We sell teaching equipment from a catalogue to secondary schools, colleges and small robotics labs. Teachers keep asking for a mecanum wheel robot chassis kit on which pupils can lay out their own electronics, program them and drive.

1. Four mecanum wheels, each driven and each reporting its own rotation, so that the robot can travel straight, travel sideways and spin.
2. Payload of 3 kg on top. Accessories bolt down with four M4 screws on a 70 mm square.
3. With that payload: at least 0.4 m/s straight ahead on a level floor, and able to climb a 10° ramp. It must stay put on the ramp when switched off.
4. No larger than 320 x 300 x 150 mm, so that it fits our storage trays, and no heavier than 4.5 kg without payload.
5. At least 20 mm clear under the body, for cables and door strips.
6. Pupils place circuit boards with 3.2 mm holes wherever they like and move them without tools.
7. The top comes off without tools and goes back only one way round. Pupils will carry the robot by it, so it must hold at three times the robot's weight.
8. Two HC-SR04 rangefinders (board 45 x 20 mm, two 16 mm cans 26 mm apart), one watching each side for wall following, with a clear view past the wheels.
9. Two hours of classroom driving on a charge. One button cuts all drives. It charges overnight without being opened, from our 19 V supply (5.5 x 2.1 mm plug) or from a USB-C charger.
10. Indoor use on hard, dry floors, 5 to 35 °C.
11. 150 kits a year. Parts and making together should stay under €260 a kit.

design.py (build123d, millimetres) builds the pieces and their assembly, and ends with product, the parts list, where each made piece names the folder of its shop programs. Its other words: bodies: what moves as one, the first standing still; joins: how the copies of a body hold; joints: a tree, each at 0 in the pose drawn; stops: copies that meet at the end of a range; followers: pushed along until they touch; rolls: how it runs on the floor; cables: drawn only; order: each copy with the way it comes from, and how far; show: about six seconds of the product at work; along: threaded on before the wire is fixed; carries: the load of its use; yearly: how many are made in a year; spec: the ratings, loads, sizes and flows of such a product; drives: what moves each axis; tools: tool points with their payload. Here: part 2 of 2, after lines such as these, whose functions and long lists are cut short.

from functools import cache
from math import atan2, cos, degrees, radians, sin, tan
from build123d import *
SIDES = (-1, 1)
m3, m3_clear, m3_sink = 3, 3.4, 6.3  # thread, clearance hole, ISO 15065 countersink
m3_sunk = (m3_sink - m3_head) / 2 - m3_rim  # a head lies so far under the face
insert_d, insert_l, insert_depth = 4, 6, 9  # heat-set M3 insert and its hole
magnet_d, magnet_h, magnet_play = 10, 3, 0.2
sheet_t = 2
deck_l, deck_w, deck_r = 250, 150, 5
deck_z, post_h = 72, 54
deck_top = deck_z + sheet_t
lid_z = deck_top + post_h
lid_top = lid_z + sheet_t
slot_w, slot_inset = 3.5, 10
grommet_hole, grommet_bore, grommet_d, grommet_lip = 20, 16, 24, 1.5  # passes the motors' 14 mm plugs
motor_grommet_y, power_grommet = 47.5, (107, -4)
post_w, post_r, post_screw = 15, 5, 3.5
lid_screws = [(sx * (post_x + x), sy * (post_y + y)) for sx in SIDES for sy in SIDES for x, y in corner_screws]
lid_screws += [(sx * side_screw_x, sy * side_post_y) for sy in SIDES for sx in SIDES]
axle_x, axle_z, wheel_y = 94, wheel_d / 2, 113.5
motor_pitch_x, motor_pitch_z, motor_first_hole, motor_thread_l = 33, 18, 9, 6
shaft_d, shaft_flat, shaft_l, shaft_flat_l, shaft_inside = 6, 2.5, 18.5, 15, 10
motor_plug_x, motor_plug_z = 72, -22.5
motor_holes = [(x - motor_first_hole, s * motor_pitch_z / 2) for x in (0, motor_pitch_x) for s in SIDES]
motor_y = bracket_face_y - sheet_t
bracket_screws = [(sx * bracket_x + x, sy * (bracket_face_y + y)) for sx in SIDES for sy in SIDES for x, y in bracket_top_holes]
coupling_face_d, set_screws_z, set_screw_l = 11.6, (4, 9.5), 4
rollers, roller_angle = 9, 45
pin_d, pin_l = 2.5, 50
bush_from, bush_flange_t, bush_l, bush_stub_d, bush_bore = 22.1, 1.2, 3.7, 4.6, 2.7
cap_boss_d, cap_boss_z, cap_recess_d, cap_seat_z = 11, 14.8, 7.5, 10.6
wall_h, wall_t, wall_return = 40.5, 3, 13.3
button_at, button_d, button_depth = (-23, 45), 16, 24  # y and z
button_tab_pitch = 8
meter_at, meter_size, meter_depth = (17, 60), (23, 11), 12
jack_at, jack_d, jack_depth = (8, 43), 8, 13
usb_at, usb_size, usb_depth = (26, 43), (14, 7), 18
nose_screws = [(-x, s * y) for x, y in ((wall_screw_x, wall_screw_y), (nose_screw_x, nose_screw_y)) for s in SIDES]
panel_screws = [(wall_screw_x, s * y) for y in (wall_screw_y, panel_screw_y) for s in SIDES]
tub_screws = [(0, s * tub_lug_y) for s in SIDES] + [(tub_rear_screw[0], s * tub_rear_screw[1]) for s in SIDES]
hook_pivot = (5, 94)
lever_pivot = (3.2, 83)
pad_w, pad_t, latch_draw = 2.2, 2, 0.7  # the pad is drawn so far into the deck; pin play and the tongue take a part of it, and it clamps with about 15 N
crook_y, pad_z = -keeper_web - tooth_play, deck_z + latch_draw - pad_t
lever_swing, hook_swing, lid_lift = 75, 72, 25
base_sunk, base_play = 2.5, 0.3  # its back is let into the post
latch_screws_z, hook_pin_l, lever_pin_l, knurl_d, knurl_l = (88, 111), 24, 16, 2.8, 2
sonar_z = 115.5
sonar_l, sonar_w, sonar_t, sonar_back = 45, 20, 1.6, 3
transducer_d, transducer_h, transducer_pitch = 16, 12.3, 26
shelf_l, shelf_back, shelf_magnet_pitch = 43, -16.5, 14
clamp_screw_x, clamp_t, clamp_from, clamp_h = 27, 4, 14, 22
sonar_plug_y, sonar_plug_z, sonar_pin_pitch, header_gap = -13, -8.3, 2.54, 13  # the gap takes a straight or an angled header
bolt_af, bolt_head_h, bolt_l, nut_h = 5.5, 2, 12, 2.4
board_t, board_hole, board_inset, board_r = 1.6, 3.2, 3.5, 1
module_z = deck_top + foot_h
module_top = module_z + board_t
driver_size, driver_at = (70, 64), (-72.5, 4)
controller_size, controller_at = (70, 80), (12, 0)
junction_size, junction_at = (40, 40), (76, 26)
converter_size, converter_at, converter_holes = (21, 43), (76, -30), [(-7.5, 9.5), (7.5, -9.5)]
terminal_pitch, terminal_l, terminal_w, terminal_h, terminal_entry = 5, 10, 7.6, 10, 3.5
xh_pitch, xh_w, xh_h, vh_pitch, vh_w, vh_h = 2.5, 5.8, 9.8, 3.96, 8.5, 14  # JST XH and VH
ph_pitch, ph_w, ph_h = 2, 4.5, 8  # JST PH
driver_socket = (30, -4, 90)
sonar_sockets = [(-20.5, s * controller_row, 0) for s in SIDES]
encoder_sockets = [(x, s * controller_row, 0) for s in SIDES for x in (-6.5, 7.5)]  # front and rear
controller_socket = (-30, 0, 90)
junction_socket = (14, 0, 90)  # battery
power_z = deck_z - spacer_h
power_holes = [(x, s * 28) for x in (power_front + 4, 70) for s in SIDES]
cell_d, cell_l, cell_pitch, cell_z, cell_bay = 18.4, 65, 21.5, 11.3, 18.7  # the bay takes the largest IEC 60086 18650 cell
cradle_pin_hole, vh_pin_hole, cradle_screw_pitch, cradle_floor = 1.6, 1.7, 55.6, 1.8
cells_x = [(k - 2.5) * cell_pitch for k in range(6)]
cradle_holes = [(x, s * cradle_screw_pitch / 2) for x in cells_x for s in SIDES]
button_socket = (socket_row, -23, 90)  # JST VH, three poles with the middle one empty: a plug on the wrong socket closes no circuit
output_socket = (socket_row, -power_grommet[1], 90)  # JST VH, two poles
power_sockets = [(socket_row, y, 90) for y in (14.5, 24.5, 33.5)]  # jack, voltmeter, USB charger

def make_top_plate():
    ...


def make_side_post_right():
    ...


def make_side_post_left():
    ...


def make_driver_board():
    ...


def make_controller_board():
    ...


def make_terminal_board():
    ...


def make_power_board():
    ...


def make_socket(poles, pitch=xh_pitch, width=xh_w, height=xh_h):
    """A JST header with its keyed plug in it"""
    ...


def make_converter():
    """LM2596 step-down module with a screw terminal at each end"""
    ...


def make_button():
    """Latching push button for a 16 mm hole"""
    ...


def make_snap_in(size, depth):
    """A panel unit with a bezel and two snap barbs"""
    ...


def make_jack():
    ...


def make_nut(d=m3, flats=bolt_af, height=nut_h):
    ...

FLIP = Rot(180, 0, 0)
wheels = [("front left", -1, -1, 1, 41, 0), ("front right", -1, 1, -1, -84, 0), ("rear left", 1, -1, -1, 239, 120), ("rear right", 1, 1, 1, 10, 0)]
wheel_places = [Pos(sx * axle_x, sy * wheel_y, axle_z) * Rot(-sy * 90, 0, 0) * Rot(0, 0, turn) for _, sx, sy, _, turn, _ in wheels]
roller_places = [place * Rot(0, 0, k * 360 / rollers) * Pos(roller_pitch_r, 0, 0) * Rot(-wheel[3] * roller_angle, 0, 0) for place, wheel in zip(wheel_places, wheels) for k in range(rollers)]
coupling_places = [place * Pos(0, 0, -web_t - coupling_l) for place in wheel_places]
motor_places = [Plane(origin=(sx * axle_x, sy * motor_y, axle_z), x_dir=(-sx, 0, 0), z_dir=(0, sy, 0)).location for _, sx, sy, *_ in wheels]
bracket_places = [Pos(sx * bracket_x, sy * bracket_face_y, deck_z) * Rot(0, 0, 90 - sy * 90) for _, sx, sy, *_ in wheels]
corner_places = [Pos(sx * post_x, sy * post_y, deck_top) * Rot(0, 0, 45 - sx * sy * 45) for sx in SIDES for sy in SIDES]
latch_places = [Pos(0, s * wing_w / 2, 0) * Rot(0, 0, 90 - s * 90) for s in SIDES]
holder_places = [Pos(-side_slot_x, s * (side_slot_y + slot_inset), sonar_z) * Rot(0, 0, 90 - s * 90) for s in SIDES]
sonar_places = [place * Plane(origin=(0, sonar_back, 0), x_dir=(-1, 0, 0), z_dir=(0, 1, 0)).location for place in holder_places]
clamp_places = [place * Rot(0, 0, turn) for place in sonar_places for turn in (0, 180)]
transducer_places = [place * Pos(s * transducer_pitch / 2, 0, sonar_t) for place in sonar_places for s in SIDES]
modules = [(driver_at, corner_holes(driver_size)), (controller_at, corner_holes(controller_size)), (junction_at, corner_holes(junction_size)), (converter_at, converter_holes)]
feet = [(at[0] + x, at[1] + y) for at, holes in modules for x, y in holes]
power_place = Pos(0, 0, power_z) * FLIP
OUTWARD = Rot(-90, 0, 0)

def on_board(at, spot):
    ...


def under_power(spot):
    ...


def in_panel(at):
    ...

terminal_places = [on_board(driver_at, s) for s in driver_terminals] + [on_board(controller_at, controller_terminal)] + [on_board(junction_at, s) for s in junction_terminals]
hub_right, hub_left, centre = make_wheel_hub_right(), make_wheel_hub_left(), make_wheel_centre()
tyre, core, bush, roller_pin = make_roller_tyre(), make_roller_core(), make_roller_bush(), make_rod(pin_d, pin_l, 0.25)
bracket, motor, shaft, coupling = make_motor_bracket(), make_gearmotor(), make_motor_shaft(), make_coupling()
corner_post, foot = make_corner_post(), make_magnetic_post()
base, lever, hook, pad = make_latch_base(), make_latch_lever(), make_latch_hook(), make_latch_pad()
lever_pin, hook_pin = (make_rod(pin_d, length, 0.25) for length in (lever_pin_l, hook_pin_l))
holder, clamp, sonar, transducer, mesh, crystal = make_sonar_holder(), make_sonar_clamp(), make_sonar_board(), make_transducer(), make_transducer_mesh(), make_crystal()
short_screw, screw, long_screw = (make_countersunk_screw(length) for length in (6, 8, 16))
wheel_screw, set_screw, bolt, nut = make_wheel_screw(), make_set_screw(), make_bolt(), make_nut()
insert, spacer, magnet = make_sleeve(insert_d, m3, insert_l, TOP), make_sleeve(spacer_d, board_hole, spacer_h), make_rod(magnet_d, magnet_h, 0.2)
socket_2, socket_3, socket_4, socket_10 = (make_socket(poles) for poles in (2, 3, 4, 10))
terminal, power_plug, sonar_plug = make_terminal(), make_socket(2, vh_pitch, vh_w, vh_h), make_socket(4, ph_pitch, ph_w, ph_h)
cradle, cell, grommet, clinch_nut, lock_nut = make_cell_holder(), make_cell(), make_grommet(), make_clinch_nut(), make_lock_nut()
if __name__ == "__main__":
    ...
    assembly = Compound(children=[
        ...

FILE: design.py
        *[Pos(x, y, deck_top) * screw for x, y in nose_screws + panel_screws + tub_screws],  # Body screw
        *[place * bracket for place in bracket_places],  # Motor bracket
        *[Pos(x, y, deck_z - sheet_t) * FLIP * clinch_nut for x, y in bracket_screws],  # Bracket nut
        *[Pos(x, y, deck_top) * short_screw for x, y in bracket_screws],  # Bracket screw, thread lock
        *[place * motor for place in motor_places],  # Gearmotor
        *[place * Pos(x, y, sheet_t) * short_screw for place in motor_places for x, y in motor_holes],  # Motor screw, thread lock
        *[place * Pos(0, 0, motor_y - wheel_y) * shaft for place in wheel_places],  # Gearmotor shaft
        *[place * coupling for place in coupling_places],  # Coupling
        *[place * Pos(0, shaft_flat + set_screw_l, z) * OUTWARD * set_screw for place in coupling_places for z in set_screws_z],  # Set screw, thread lock
        *[place * hub_right for place, wheel in zip(wheel_places, wheels) if wheel[3] > 0],  # Right-hand wheel hub
        *[place * hub_left for place, wheel in zip(wheel_places, wheels) if wheel[3] < 0],  # Left-hand wheel hub
        *[place * Rot(0, 0, wheel[5]) * centre for place, wheel in zip(wheel_places, wheels)],  # Wheel centre
        *[place * Pos(0, 0, cap_seat_z) * wheel_screw for place in wheel_places],  # Wheel screw, nylon patch
        *[place * tyre for place in roller_places],  # Roller tyre
        *[place * core for place in roller_places],  # Roller core
        *[place * Pos(0, 0, -pin_l / 2) * roller_pin for place in roller_places],  # Roller pin
        *[place * turn * Pos(0, 0, bush_from) * bush for place in roller_places for turn in (FLIP, Pos())],  # Roller bush
        power_place * make_power_board(),  # Power board-1
        *[under_power((x, 0, 0)) * cradle for x in cells_x],  # Cell holder
        *[under_power((x, y, 0)) * Pos(0, 0, cradle_floor) * screw for x, y in cradle_holes],  # Cell holder screw
        *[power_place * Pos(x, y) * FLIP * nut for x, y in cradle_holes],  # Cell holder nut
        *[under_power((x, 0, k // 2 % 2 * 180)) * Pos(0, -cell_l / 2, cell_z) * OUTWARD * cell for k, x in enumerate(cells_x)],  # Cell
        *[place * power_plug for place in (under_power(output_socket), on_board(junction_at, junction_socket))],  # Power socket
        under_power(button_socket) * make_socket(3, vh_pitch, vh_w, vh_h),  # Button lead socket-1
        under_power(power_sockets[0]) * socket_3,  # Jack lead socket-1
        *[under_power(spot) * socket_2 for spot in power_sockets[1:]],  # Panel lead socket
        *[Pos(x, y, power_z) * spacer for x, y in power_holes],  # Board spacer
        *[Pos(x, y, deck_top) * long_screw for x, y in power_holes],  # Board screw
        *[Pos(x, y, power_z - board_t) * FLIP * lock_nut for x, y in power_holes],  # Board nut
        in_panel(button_at) * make_button(),  # Power button-1
        in_panel(button_at) * Pos(0, 0, -wall_t) * FLIP * make_nut(button_d, 19, 3),  # Button nut-1
        in_panel(jack_at) * make_jack(),  # Charging jack-1
        in_panel(jack_at) * Pos(0, 0, -wall_t) * FLIP * make_nut(jack_d, 13, 4),  # Jack nut-1
        in_panel(meter_at) * make_snap_in(meter_size, meter_depth),  # Voltmeter-1
        in_panel(usb_at) * make_snap_in(usb_size, usb_depth),  # USB charger-1
        *[Pos(x, y, deck_top) * foot for x, y in feet],  # Magnetic post
        *[Pos(x, y, deck_top) * magnet for x, y in feet],  # Post magnet
        *[Pos(x, y, deck_top + magnet_h + bolt_head_h) * FLIP * bolt for x, y in feet],  # Post bolt
        *[Pos(x, y, module_top) * nut for x, y in feet],  # Post nut
        Pos(*driver_at, module_z) * make_driver_board(),  # Motor driver board-1
        Pos(*controller_at, module_z) * make_controller_board(),  # Controller board-1
        Pos(*junction_at, module_z) * make_terminal_board(),  # Terminal board-1
        Pos(*converter_at, module_z) * make_converter(),  # Voltage converter-1
        *[place * terminal for place in terminal_places],  # Screw terminal
        *[on_board(controller_at, spot) * socket_4 for spot in encoder_sockets],  # Encoder socket
        *[on_board(controller_at, spot) * sonar_plug for spot in sonar_sockets],  # Sensor socket
        *[on_board(at, spot) * socket_10 for at, spot in ((driver_at, driver_socket), (controller_at, controller_socket))],  # Signal socket
        Pos(0, 0, lid_z) * make_top_plate(),  # Top plate-1
        *[place * corner_post for place in corner_places],  # Corner post
        latch_places[0] * Pos(0, -post_w / 2, deck_top) * make_side_post_left(),  # Left side post-1
        latch_places[1] * Pos(0, -post_w / 2, deck_top) * make_side_post_right(),  # Right side post-1
        *[Pos(x, y, lid_z) * insert for x, y in lid_screws],  # Post insert
        *[Pos(x, y, lid_top) * screw for x, y in lid_screws],  # Top screw
        *[place * base for place in latch_places],  # Latch base
        *[place * Pos(0, -base_sunk, z) * OUTWARD * insert for place in latch_places for z in latch_screws_z],  # Latch insert
        *[place * Pos(0, 0, z) * OUTWARD * screw for place in latch_places for z in latch_screws_z],  # Latch screw
        *[place * lever for place in latch_places],  # Latch lever
        *[place * Pos(-lever_pin_l / 2, *lever_pivot) * Rot(0, 90, 0) * lever_pin for place in latch_places],  # Lever pin
        *[place * hook for place in latch_places],  # Latch hook
        *[place * Pos(0, crook_y + pad_w / 2, pad_z) * pad for place in latch_places],  # Latch pad
        *[place * Pos(-hook_pin_l / 2, *hook_pivot) * Rot(0, 90, 0) * hook_pin for place in latch_places],  # Hook pin
        *[place * holder for place in holder_places],  # Rangefinder holder
        *[place * Pos(k * shelf_magnet_pitch, -slot_inset, lid_z - sonar_z - magnet_h) * magnet for place in holder_places for k in (-1, 0, 1)],  # Holder magnet
        *[place * Pos(clamp_screw_x, 0, 0) * insert for place in clamp_places],  # Holder insert
        *[place * sonar for place in sonar_places],  # Rangefinder
        *[place * transducer for place in transducer_places],  # Rangefinder transducer
        *[place * Pos(0, 0, transducer_h - 1.2) * mesh for place in transducer_places],  # Rangefinder mesh
        *[place * Pos(0, 7, sonar_t) * crystal for place in sonar_places],  # Rangefinder crystal
        *[place * clamp for place in clamp_places],  # Rangefinder clamp
        *[place * Pos(clamp_screw_x, 0, clamp_t) * screw for place in clamp_places],  # Clamp screw
    ])


# ---------------------------------------------------------------- Product

def made(folder, material, finish, **more):
    return {"folder": folder, "material": material, "finish": finish, **more}


def bought(name, finish, material, grams, **more):
    return {"bought": name, "finish": finish, "material": material, "grams": grams, **more}


def thread(male, d, pitch, start, end):
    return {"male": male, "d": d, "pitch": pitch, "from": list(start), "to": list(end)}


def countersunk(length):
    return bought(f"ISO7046 M3x{length} countersunk screw, cross recess", "zinc steel", "steel", round(0.12 + 0.045 * length, 2), threads=[thread(True, m3, 0.5, (0, 0, -(m3_sink - m3) / 2), (0, 0, -length - m3_sunk))])


YELLOW, BLACK, WHITE = "#f2e600 plastic", "#17181a plastic", "#f2f2ee plastic"
# The motor gives 9.2 mN m an ampere above 0.12 A and has 3 ohms; with 1:100 at 47% that is 0.27 N m and 100 rpm at 0.75 A, and 0.6 N m at 1.52 A
GEARMOTOR = "DC worm gear motor JGY-370 12 V 6 W, 12000 rpm winding, 1:100, 100 rpm, 0.27 N m at 0.75 A, with Hall encoder and suppression capacitor"
WHEEL = "mecanum wheel 97 x 45 mm, nine rollers, 12 mm hexagon, sold assembled in left-hand and right-hand pairs"
SONAR = "ultrasonic rangefinder HC-SR04 5 V, straight header"
INSERT, MAGNET = {"bought": f"INSERT M3x{insert_l}"}, {"bought": f"MAGNET {magnet_d}x{magnet_h}"}

pieces = {
    "Main deck": made("main_deck", "steel DC01", "#1c1d1e paint"),
    "Top plate": made("top_plate", "steel DC01", "#1c1d1e paint"),
    "Motor bracket": made("motor_bracket", "steel DC01", "zinc steel"),  # soft enough for its clinch nuts
    "Front wall": made("front_wall", "PETG", YELLOW),
    "Rear panel": made("rear_panel", "PETG", YELLOW),
    "Tub": made("tub", "PETG", YELLOW),
    "Corner post": made("corner_post", "PETG", YELLOW),
    "Left side post": made("side_post_left", "PETG", YELLOW),
    "Right side post": made("side_post_right", "PETG", YELLOW),
    "Magnetic post": made("magnetic_post", "PETG", YELLOW),
    "Rangefinder holder": made("sonar_holder", "PETG", YELLOW),
    "Rangefinder clamp": made("sonar_clamp", "PETG", BLACK),
    "Latch base": made("latch_base", "PA12", BLACK),
    "Latch lever": made("latch_lever", "PA12", "#2a2b2d plastic"),
    "Latch hook": made("latch_hook", "PA12", "#2a2b2d plastic"),
    "Latch pad": made("latch_pad", "rubber NBR", "black rubber"),
    "Coupling": made("coupling", "brass C360", "brass"),
    "Power board": made("power_board", "FR4", "#0b7a3e plastic"),
    "Motor driver board": made("driver_board", "FR4", "#0b7a3e plastic"),
    "Controller board": made("controller_board", "FR4", "#0b7a3e plastic"),
    "Terminal board": made("terminal_board", "FR4", "#0b7a3e plastic"),
    "Gearmotor": bought(GEARMOTOR, "zinc steel", "steel", 158, threads=[thread(False, m3, 0.5, (x, y, 0), (x, y, -motor_thread_l)) for x, y in motor_holes]),
    "Gearmotor shaft": bought(GEARMOTOR, "steel", "steel", 7),
    **{name: bought(WHEEL, BLACK, "ABS", 48) for name in ("Right-hand wheel hub", "Left-hand wheel hub")},
    "Wheel centre": bought(WHEEL, "#77787c plastic", "ABS", 9.4),
    "Roller tyre": bought(WHEEL, "black rubber", "TPE", 8.6),
    "Roller core": bought(WHEEL, WHITE, "PP", 2),
    "Roller pin": bought(WHEEL, "steel", "steel", 1.9),
    "Roller bush": bought(WHEEL, WHITE, "acetal (POM)", 0.2),
    "Rangefinder": bought(SONAR, "#12457a plastic", "FR4", 4.5),
    "Rangefinder transducer": bought(SONAR, "aluminium", "aluminium", 1.8),
    "Rangefinder mesh": bought(SONAR, "#2b2b2b plastic", "PA6", 0.05),
    "Rangefinder crystal": bought(SONAR, "nickel", "steel", 0.4),
    "Voltage converter": bought("LM2596 step-down converter module 12 V to 5 V 3 A with screw terminals", "#12457a plastic", "FR4", 14),
    "Cell": {"bought": "CELL 18650", "finish": "#2f7fc8 plastic", "grams": 46},
    "Cell holder": bought("18650 cell holder BK-18650-PC2 with spring contacts", BLACK, "PA6", 7),
    "Screw terminal": bought("screw terminal MX126-5.0, 2 poles, 10 A", "#12934c plastic", "PA6", 1.6),
    "Power socket": bought("JST VH socket with keyed plug, 2 poles, 10 A", WHITE, "PA6", 1.2),
    "Button lead socket": bought("JST VH socket with keyed plug, 3 poles, 10 A", WHITE, "PA6", 1.7),
    "Panel lead socket": bought("JST XH socket with keyed plug, 2 poles, 3 A", WHITE, "PA6", 0.4),
    "Jack lead socket": bought("JST XH socket with keyed plug, 3 poles, 3 A", WHITE, "PA6", 0.5),
    "Encoder socket": bought("JST XH socket with keyed plug, 4 poles, 3 A", WHITE, "PA6", 0.7),
    "Sensor socket": bought("JST PH socket with keyed plug, 4 poles, 2 A", WHITE, "PA6", 0.4),
    "Signal socket": bought("JST XH socket with keyed plug, 10 poles, 3 A", WHITE, "PA6", 1.6),
    "Power button": bought("latching push button switch 16 mm, 24 V 10 A", "stainless steel", "stainless steel", 14, threads=[thread(True, button_d, 1, (0, 0, 0), (0, 0, -12))]),
    "Button nut": bought("panel nut M16x1", "nickel", "brass", 2.5, threads=[thread(False, button_d, 1, (0, 0, 0), (0, 0, 3))]),
    "Charging jack": {"bought": "JACK 5.5x2.1"},
    "Jack nut": {"bought": "ISO4035 M8x1"},
    "Voltmeter": bought("snap-in panel voltmeter 0.28 inch, 4 to 30 V", BLACK, "ABS", 4),
    "USB charger": bought("snap-in USB-C socket with step-up charger 5 V to 12.6 V 0.7 A", BLACK, "ABS", 5),
    "Grommet": bought(f"rubber grommet {grommet_bore} x {grommet_hole} x {sheet_t}", "black rubber", "rubber", 1.2),
    "Board spacer": bought("brass spacer 3.2 x 6 x 6", "nickel", "brass", 1),
    **{name: bought(f"knurled hinge pin {pin_d}x{length}, knurl {knurl_d} x {knurl_l} at one end", "blackened steel", "steel", grams)
       for name, length, grams in (("Lever pin", lever_pin_l, 0.6), ("Hook pin", hook_pin_l, 0.9))},
    "Wheel screw, nylon patch": {"bought": "ISO4762 M4x20", "finish": "blackened steel"},
    "Set screw, thread lock": {"bought": f"ISO4026 M3x{set_screw_l}"},
    "Post bolt": {"bought": f"ISO4017 M3x{bolt_l}"},
    **{name: {"bought": "ISO4032 M3", "finish": BLACK, "material": "PA6"} for name in ("Post nut", "Cell holder nut")},
    "Bracket nut": {"bought": "CLINCH M3"},
    "Board nut": {"bought": "ISO10511 M3"},
    "Cell holder screw": {**countersunk(8), "bought": "nylon countersunk screw M3x8, cross recess", "finish": WHITE, "material": "PA6", "grams": 0.07},  # no metal beside the cells' sleeves
    "Board screw": countersunk(16),
    **{name: countersunk(6) for name in ("Bracket screw, thread lock", "Motor screw, thread lock")},
    **{name: countersunk(8) for name in ("Body screw", "Top screw", "Latch screw", "Clamp screw")},
    **{name: INSERT for name in ("Body insert", "Post insert", "Latch insert", "Holder insert")},
    **{name: MAGNET for name in ("Post magnet", "Holder magnet")},
}


def copies(piece, count, start=0):
    return [f"{piece}-{start + k + 1}" for k in range(count)]


def nth(piece, k, count=1):
    """The copies of a piece that belong to the k-th group, which has so many of them."""
    return copies(piece, count, k * count)


def point(place, x=0, y=0, z=0):
    return [round(v, 3) for v in (place * Pos(x, y, z)).position]


def way(place, z=1):
    return [round(z * v, 6) for v in place.z_axis.direction]


def put(names, direction, travel):
    return {"put": names, "from": direction, "travel": travel}


UP, DOWN = [0, 0, 1], [0, 0, -1]
SIDE_NAMES = ("left", "right")
hubs = [nth("Right-hand wheel hub" if wheel[3] > 0 else "Left-hand wheel hub", k // 2) for k, wheel in enumerate(wheels)]
wheel_joints = [f"{wheel[0]} wheel" for wheel in wheels]
roller_joints = [f"{wheel[0]} roller {k + 1}" for wheel in wheels for k in range(rollers)]
roller_copies = [nth("Roller pin", k) + nth("Roller core", k) + nth("Roller tyre", k) for k in range(len(roller_places))]
sonar_copies = [nth("Rangefinder", k) + nth("Rangefinder transducer", k, 2) + nth("Rangefinder mesh", k, 2) + nth("Rangefinder crystal", k) for k in (0, 1)]
module_names = ["Motor driver board-1", "Controller board-1", "Terminal board-1", "Voltage converter-1"]
module_connectors = [copies("Screw terminal", 5) + ["Signal socket-1"], ["Screw terminal-6", "Signal socket-2"] + copies("Encoder socket", 4) + copies("Sensor socket", 2),
                     copies("Screw terminal", 3, 6) + ["Power socket-2"], []]
power_connectors = copies("Cell holder", 6) + ["Power socket-1", "Button lead socket-1", "Jack lead socket-1"] + copies("Panel lead socket", 2)
side_posts = ["Left side post-1", "Right side post-1"]
lever_joints, hook_joints = ([f"{side} {part}" for side in SIDE_NAMES] for part in ("latch", "hook"))

bodies = {
    "chassis": ["Main deck-1"],
    "upper deck": ["Top plate-1", *side_posts, *sonar_copies[0], *sonar_copies[1]] + [name for piece, count in (
        ("Corner post", 4), ("Post insert", 12), ("Top screw", 12), ("Latch base", 2), ("Latch insert", 4), ("Latch screw", 4), ("Lever pin", 2),
        ("Rangefinder holder", 2), ("Holder magnet", 6), ("Holder insert", 4), ("Rangefinder clamp", 4), ("Clamp screw", 4)) for name in copies(piece, count)],
    **{name: nth("Latch lever", k) + nth("Hook pin", k) for k, name in enumerate(lever_joints)},
    **{name: nth("Latch hook", k) + nth("Latch pad", k) for k, name in enumerate(hook_joints)},
    **{name: hubs[k] + [copy for piece, count in (("Gearmotor shaft", 1), ("Coupling", 1), ("Set screw, thread lock", 2), ("Wheel centre", 1), ("Wheel screw, nylon patch", 1), ("Roller bush", 2 * rollers))
                          for copy in nth(piece, k, count)] for k, name in enumerate(wheel_joints)},
    **dict(zip(roller_joints, roller_copies)),
}

joins = [
    *[[name, host, "press"] for name, host in zip(copies("Body insert", 12), ["Front wall-1"] * 4 + ["Rear panel-1"] * 4 + ["Tub-1"] * 4)],
    *[[name, host, "press"] for k, host in enumerate(copies("Corner post", 4) + side_posts) for name in nth("Post insert", k, 2)],
    *[[name, host, "press"] for piece, hosts in (("Latch insert", side_posts), ("Holder insert", copies("Rangefinder holder", 2))) for k, host in enumerate(hosts) for name in nth(piece, k, 2)],
    *[[name, f"Motor bracket-{k + 1}", "press"] for k in range(4) for name in nth("Bracket nut", k, 4)],
    *[[f"{pin}-{k}", f"{host}-{k}", "press"] for pin, host in (("Lever pin", "Latch base"), ("Hook pin", "Latch lever")) for k in (1, 2)],
    *[[name, f"{host}-{k + 1}", "glue"] for piece, host, hosts, each in (("Post magnet", "Magnetic post", len(feet), 1), ("Holder magnet", "Rangefinder holder", 2, 3), ("Latch pad", "Latch hook", 2, 1))
      for k in range(hosts) for name in nth(piece, k, each)],
    *[[name, "Main deck-1", "magnet"] for name in copies("Post magnet", len(feet))],
    *[[name, "Top plate-1", "magnet"] for name in copies("Holder magnet", 6)],
    *[[name, board, "solder"] for board, names in zip(module_names + ["Power board-1"], module_connectors + [power_connectors]) for name in names],
    *[[f"Cell-{k}", f"Cell holder-{k}", "snap"] for k in range(1, 7)],
    *[[name, "Rear panel-1", "snap"] for name in ("Voltmeter-1", "USB charger-1")],
]

open_latches = dict.fromkeys(lever_joints, lever_swing)
joints = [
    *[{"name": name, "type": "hinge", "on": "chassis", "moves": name, "at": point(place), "axis": [0, -1, 0]} for name, place in zip(wheel_joints, wheel_places)],
    *[{"name": name, "type": "hinge", "on": wheel_joints[k // rollers], "moves": name, "at": point(place), "axis": way(place)} for k, (name, place) in enumerate(zip(roller_joints, roller_places))],
    # The upper deck lifts right off once its rangefinders are unplugged. Down, its weight and the latches hold it; a hand holds it only when raised
    {"name": "upper deck", "type": "slide", "on": "chassis", "moves": "upper deck", "at": [0, 0, deck_top], "axis": UP, "range": [0, lid_lift], "after": open_latches, "comes_out": True, "holds_by": "hand"},
    *[{"name": name, "type": "hinge", "on": "upper deck", "moves": name, "at": point(place, 0, *lever_pivot), "axis": [-s, 0, 0], "range": [0, lever_swing]}
      for name, place, s in zip(lever_joints, latch_places, SIDES)],
    *[{"name": name, "type": "hinge", "on": lever, "moves": name, "at": point(place, 0, *hook_pivot), "axis": [s, 0, 0], "range": [0, hook_swing]}
      for name, lever, place, s in zip(hook_joints, lever_joints, latch_places, SIDES)],
]


# ---------------------------------------------------------------- Order of assembly

def drive_steps(k):
    out = [0, wheels[k][2], 0]
    return [{"group": f"bracket {k + 1}", "steps": [{"put": nth("Motor bracket", k)}, put(nth("Bracket nut", k, 4), DOWN, 8)]},
            {"group": f"drive {k + 1}", "steps": [{"put": nth("Gearmotor", k) + nth("Gearmotor shaft", k)}, put([f"@bracket {k + 1}"], out, 60), put(nth("Motor screw, thread lock", k, 4), out, 15)]},
            put([f"@drive {k + 1}"], DOWN, 50), put(nth("Bracket screw, thread lock", k, 4), UP, 15)]


def wheel_steps(k):
    out = [0, wheels[k][2], 0]
    wheel = hubs[k] + [name for piece, count in (("Roller pin", rollers), ("Roller core", rollers), ("Roller tyre", rollers), ("Roller bush", 2 * rollers)) for name in nth(piece, k, count)]
    return [put(nth("Coupling", k), out, 25), put(nth("Set screw, thread lock", k, 2), way(coupling_places[k] * OUTWARD), 8),
            put(wheel + nth("Wheel centre", k), out, 45), put(nth("Wheel screw, nylon patch", k), out, 35)]


def module_steps(k):
    first, count = sum(len(holes) for _, holes in modules[:k]), len(modules[k][1])
    steps = [{"group": f"post {n}", "steps": [{"put": [f"Magnetic post-{n}"]}, put([f"Post bolt-{n}"], DOWN, 20), put([f"Post magnet-{n}"], DOWN, 6)]} for n in range(first + 1, first + count + 1)]
    fitted = [put(module_connectors[k], UP, 10)] if module_connectors[k] else []
    steps.append({"group": f"module {k + 1}", "steps": [{"put": [module_names[k]]}, *fitted, *[put([f"@post {n}"], DOWN, 15) for n in range(first + 1, first + count + 1)],
                                                        put(copies("Post nut", count, first), UP, 12)]})
    return steps + [put([f"@module {k + 1}"], UP, 30)]


def side_steps(k):
    out, look = [0, SIDES[k], 0], way(sonar_places[k])
    return [{"group": f"side post {k + 1}", "steps": [
                {"put": [side_posts[k]]}, put(nth("Post insert", 4 + k, 2), UP, 10), put(nth("Latch insert", k, 2), out, 10), put(nth("Latch base", k), out, 10), put(nth("Latch screw", k, 2), out, 15),
                {"put": nth("Latch lever", k), "path": [[0, 0, 0.35], [0, SIDES[k] * 20, 0]]}, put(nth("Lever pin", k), [1, 0, 0], 26)]},
            {"group": f"hook {k + 1}", "steps": [{"put": nth("Latch hook", k)}, put(nth("Latch pad", k), UP, 4)]},
            {"group": f"rangefinder {k + 1}", "steps": [
                {"put": nth("Rangefinder holder", k)}, put(nth("Holder magnet", k, 3), UP, 8), put(nth("Holder insert", k, 2), look, 10), put(sonar_copies[k], look, 25),
                put(nth("Rangefinder clamp", k, 2), look, 20), put(nth("Clamp screw", k, 2), look, 25)]}]


order = [
    {"put": ["Main deck-1"]},
    put(copies("Grommet", 3), UP, 10),
    *[step for k in range(4) for step in drive_steps(k)],
    {"group": "battery", "steps": [{"put": ["Power board-1"]}, put(power_connectors, DOWN, 20), put(copies("Cell holder screw", 12), DOWN, 25), put(copies("Cell holder nut", 12), UP, 10),
                                   put(copies("Cell", 6), DOWN, 25)]},
    put(copies("Board screw", 4), UP, 20), put(copies("Board spacer", 4), DOWN, 20), put(["@battery"], DOWN, 45), put(copies("Board nut", 4), DOWN, 30),
    {"group": "front wall", "steps": [{"put": ["Front wall-1"]}, put(nth("Body insert", 0, 4), UP, 10)]},
    put(["@front wall"], DOWN, 50), put(nth("Body screw", 0, 4), UP, 15),
    {"group": "rear panel", "steps": [{"put": ["Rear panel-1"]}, put(nth("Body insert", 1, 4), UP, 10), put(["Power button-1"], [1, 0, 0], 30), put(["Button nut-1"], [-1, 0, 0], 30),
                                      put(["Charging jack-1"], [1, 0, 0], 20), put(["Jack nut-1"], [-1, 0, 0], 20), put(["Voltmeter-1", "USB charger-1"], [1, 0, 0], 25)]},
    put(["@rear panel"], DOWN, 50), put(nth("Body screw", 1, 4), UP, 15),
    {"group": "tub", "steps": [{"put": ["Tub-1"]}, put(nth("Body insert", 2, 4), UP, 10)]},
    put(["@tub"], DOWN, 55), put(nth("Body screw", 2, 4), UP, 15),
    *[step for k in range(4) for step in wheel_steps(k)],
    *[step for k in range(4) for step in module_steps(k)],
    *[{"group": f"corner post {k + 1}", "steps": [{"put": nth("Corner post", k)}, put(nth("Post insert", k, 2), UP, 10)]} for k in range(4)],
    *[step for k in (0, 1) for step in side_steps(k)],
    {"group": "upper deck", "steps": [{"put": ["Top plate-1"]}, *[put([f"@corner post {k}"], DOWN, 20) for k in range(1, 5)], *[put([f"@side post {k}"], DOWN, 20) for k in (1, 2)],
                                      put(copies("Top screw", 12), UP, 15), *[put([f"@rangefinder {k}"], DOWN, 20) for k in (1, 2)]]},
    put(["@upper deck"], UP, 70),
    *[step for k, s in enumerate(SIDES) for step in ({"put": [f"@hook {k + 1}"], "path": [[0, 0, -2.5], [0, s * 20, 0]]}, put(nth("Hook pin", k), [1, 0, 0], 26))],
]


# ---------------------------------------------------------------- Wiring

def lead(d, colour, *corners, on_lid=0):
    """A lead along straight runs, bent at each corner on a radius of three diameters and more; its first corners may belong to the upper deck."""
    corners = [Vector(*corner) for corner in corners]
    runs = [(b - a).normalized() for a, b in zip(corners, corners[1:])]
    stations = [(0, corners[0], runs[0])]
    for k, (before, after) in enumerate(zip(runs, runs[1:]), 1):
        cut = max(3.2 * d * tan(radians(before.get_angle(after)) / 2), 2)
        stations += [(k, corners[k] - before * cut, before), (k, corners[k] + after * cut, after)]
    stations.append((len(runs), corners[-1], runs[-1]))
    return {"d": d, "finish": f"{colour} plastic", "through": [["upper deck" if k < on_lid else "chassis", [round(v, 2) for v in at], [round(v, 4) for v in heading]] for k, at, heading in stations]}


def clamp_point(place, pole):
    return point(place, pole * terminal_pitch / 2, 1 - terminal_w / 2, terminal_entry)


def motor_leads(k):
    """Two power leads to the driver and the encoder's cable to the controller, up through the grommet on the motor's side."""
    _, sx, sy, *_ = wheels[k]
    x, y, _ = point(motor_places[k], motor_plug_x, 0, motor_plug_z)
    rear, leads = sx > 0, []
    for n, (colour, across, out) in enumerate((("red", 3.2, 3), ("black", 0.9, 4.6))):
        end = clamp_point(terminal_places[(sy + 1) + rear], -sy * (2 * n - 1))
        rise, z, lane = (sx * across, sy * (motor_grommet_y + out)), axle_z + 5 - 2.5 * n, end[1] + sy * (16 - 2 * n - 4 * rear)
        low = deck_top + 5 + 3.2 * rear + 1.6 * n
        turn = [(end[0] - 13, lane, end[2]), (end[0], end[1] + sy * 5, end[2])] if (k, n) == (1, 0) else [(end[0], lane, end[2])]
        leads.append(lead(1.4, colour, (x, y, z), (*rise, z), (*rise, low), (-18, rise[1], low), (-48, lane, low), (-68, lane, low), *turn, end))
    socket = point(on_board(controller_at, encoder_sockets[2 * (sy > 0) + rear]), z=xh_h)
    rise, z = (sx * 1.6, sy * motor_grommet_y), axle_z - 3
    return leads + [lead(2.6, "grey", (x, y, z), (*rise, z), (*rise, arch_z), (*socket[:2], arch_z), socket)]


def sonar_leads(k):
    """VCC, TRIG, ECHO and GND, from the header's +x end on either side, to pins 1 to 4 of the socket; their loop lets the upper deck be lifted."""
    s, leads = SIDES[k], []
    for n, colour in enumerate(("orange", "blue", "green", "yellow")):
        lane = n if s < 0 else 3 - n
        x, back, z = (1.5 - n) * sonar_pin_pitch, sonar_plug_y - 5 - 1.4 * lane, sonar_plug_z - 3 + 2 * lane
        socket = point(on_board(controller_at, sonar_sockets[k]), (n - 1.5) * ph_pitch, 0, ph_h)
        loop = [point(holder_places[k], *p) for p in ((x, sonar_plug_y, sonar_plug_z), (x, back, sonar_plug_z), (-s * (33 - lane), back, z), (-s * (33 - lane), back - 20, z))]
        leads.append(lead(1.2, colour, *loop, (*socket[:2], arch_z - 3 + 1.4 * n), socket, on_lid=2))
    return leads


def supply_leads(pole):
    """One pole of each supply line: 1 is plus, -1 is minus."""
    colour, n = ("red", 0) if pole > 0 else ("black", 1)
    to_converter, to_driver = (clamp_point(place, pole) for place in terminal_places[6:8])
    inlet, level = point(on_board(junction_at, junction_socket), -pole * vh_pitch / 2, 0, vh_h), module_top + terminal_entry
    battery, button = (point(under_power(spot), -pole * span / 2, 0, vh_h) for spot, span in ((output_socket, vh_pitch), (button_socket, 2 * vh_pitch)))
    x, low = power_grommet[0] + pole * 1.2, battery[2] - 6.5 - 0.5 * n
    driver, controller = clamp_point(terminal_places[4], pole), clamp_point(terminal_places[5], pole)
    converter_in, converter_out = ((converter_at[0] + pole * terminal_pitch / 2, converter_at[1] + s * (converter_size[1] / 2 - 1), level) for s in (1, -1))
    tab = (deck_l / 2 - button_depth, button_at[0] + pole * button_tab_pitch / 2, button_at[1])
    far, near, over = 63 + 2.5 * n, converter_out[1] - 10 + 2.5 * n, level + 2.6 * n  # the black lead crosses over the red one
    sag, arch = deck_top + 3 + 2 * n, arch_z + 2.6 * n  # the driver's leads lie low, clear of the controller's USB plug
    leads = [lead(1.8, colour, battery, (*battery[:2], low), (x, battery[1], low), (x, battery[1], arch), (*inlet[:2], arch), inlet),
             lead(1.8, "red", button, (*button[:2], 39), (72 + 2.5 * n, button[1], 39), (72 + 2.5 * n, *tab[1:]), tab),
             lead(1.8, colour, to_driver, (to_driver[0], far, over), (50, far, sag), (-20, far, sag), (driver[0], far, over), driver),
             lead(1.5, colour, to_converter, converter_in),
             lead(1.5, colour, converter_out, (converter_out[0], near, over), (controller[0], near, over), controller)]
    for k, (at, depth) in enumerate(((jack_at, jack_depth), (meter_at, meter_depth), (usb_at, usb_depth))):
        start, lane = point(under_power(power_sockets[k]), -pole * xh_pitch * (0.5 if k else 1), 0, xh_h), 2 * k + n
        x, y, z = 95 + 1.4 * lane, at[0] - pole * 2, 34.8 - 0.9 * lane
        leads.append(lead(1.2, colour, start, (*start[:2], z), (x, start[1], z), (x, y, z), (x, y, at[1]), (deck_l / 2 - depth, y, at[1])))
    return leads


arch_z = module_top + 22
signal_ends = [point(on_board(at, spot), z=xh_h) for at, spot in ((driver_at, driver_socket), (controller_at, controller_socket))]

# Battery rail: six 18650 cells, 3S2P, 11.1 V 5.2 Ah, each behind a 5 A fuse of its own, through the protection, a 7 A fuse and the button (which cuts every drive) to the terminal board; 6.5 A at most, on 0.75 mm2.
# The button's leads end in a three-pole VH plug and the output's in two-pole ones. The protector reads the pack's current at a 5 milliohm shunt: 33 mV at 6.5 A, and it cuts off at 60 mV (12 A).
# Charging: 15 to 24 V from the jack (the kit's supply is 19 V 2 A), through a 3 A fuse and a diode to the power board's charger, which gives 12.6 V 2 A; or 12.6 V 0.7 A from the USB charger, through a 1.5 A fuse.
# The voltmeter hangs on the switched rail, behind a 0.5 A fuse.
# 5 V 3 A: from the converter to the controller, and through a 1.1 A resettable fuse to both rangefinders and the module sockets. 3.3 V 0.8 A: from the controller's regulator to the ESP32 and the encoders.
# Each motor: one DRV8871 bridge on the driver board, limited to 1.52 A (0.6 N m at the wheel), and a resettable fuse that holds 0.75 A and opens on a stall;
# a red and a black lead of 0.22 mm2 (AWG 24), crimped into its 2 A JST PH plug. The worm holds it; there is no brake.
# Each encoder: a four-core cable to an XH socket of the controller. Each rangefinder: four leads to a PH socket of the controller. Driver inputs: the ten-core cable.
# Programs are loaded through the controller's USB-C socket, which faces the open right side.
cables = [
    *[cable for k in range(4) for cable in motor_leads(k)],
    *sonar_leads(0), *sonar_leads(1), *supply_leads(1), *supply_leads(-1),
    lead(3.5, "grey", signal_ends[0], *[(*end[:2], arch_z) for end in signal_ends], signal_ends[1]),
]

product = {
    "name": "Mecanum wheel teaching robot, four-wheel rover",
    "yearly": 150,
    "pieces": pieces,
    "bodies": bodies,
    "joins": joins,
    "joints": joints,
    "stops": [{"joint": name, "at": at, "between": [f"Latch lever-{k}", f"Latch base-{k}"]} for k, name in enumerate(lever_joints, 1) for at in (0, lever_swing)],
    "followers": [{"joint": name, "between": [f"Latch hook-{k}", "Main deck-1", side_posts[k - 1]], "toward": -1} for k, name in enumerate(hook_joints, 1)],
    "drives": [{"joint": name, "by": nth("Gearmotor", k) + nth("Gearmotor shaft", k), "rated": 0.27, "peak": 0.6, "speed": 600} for k, name in enumerate(wheel_joints)],
    "rolls": {"along": [-1, 0, 0], "wheels": [[name, *nth("Roller tyre", k, rollers)] for k, name in enumerate(wheel_joints)]},
    "tools": [{"on": "Top plate-1", "at": [0, 0, lid_top], "payload_kg": 3}],
    "carries": [{"on": ["Top plate-1"], "newtons": 30}],
    "cables": cables,
    "order": order,
    "show": [{"move": {"roll": 350}, "seconds": 2}, {"move": {"roll": 0}, "seconds": 2}, {"move": open_latches, "seconds": 0.4},
             {"move": {"upper deck": lid_lift}, "seconds": 0.8}, {"move": {"upper deck": 0}, "seconds": 0.8}, {"move": dict.fromkeys(open_latches, 0), "seconds": 0.3}],
    "spec": {"size": [290, 272, 130], "grams": 4000, "volts": 11.1, "watts": 20, "run_hours": 2},
}
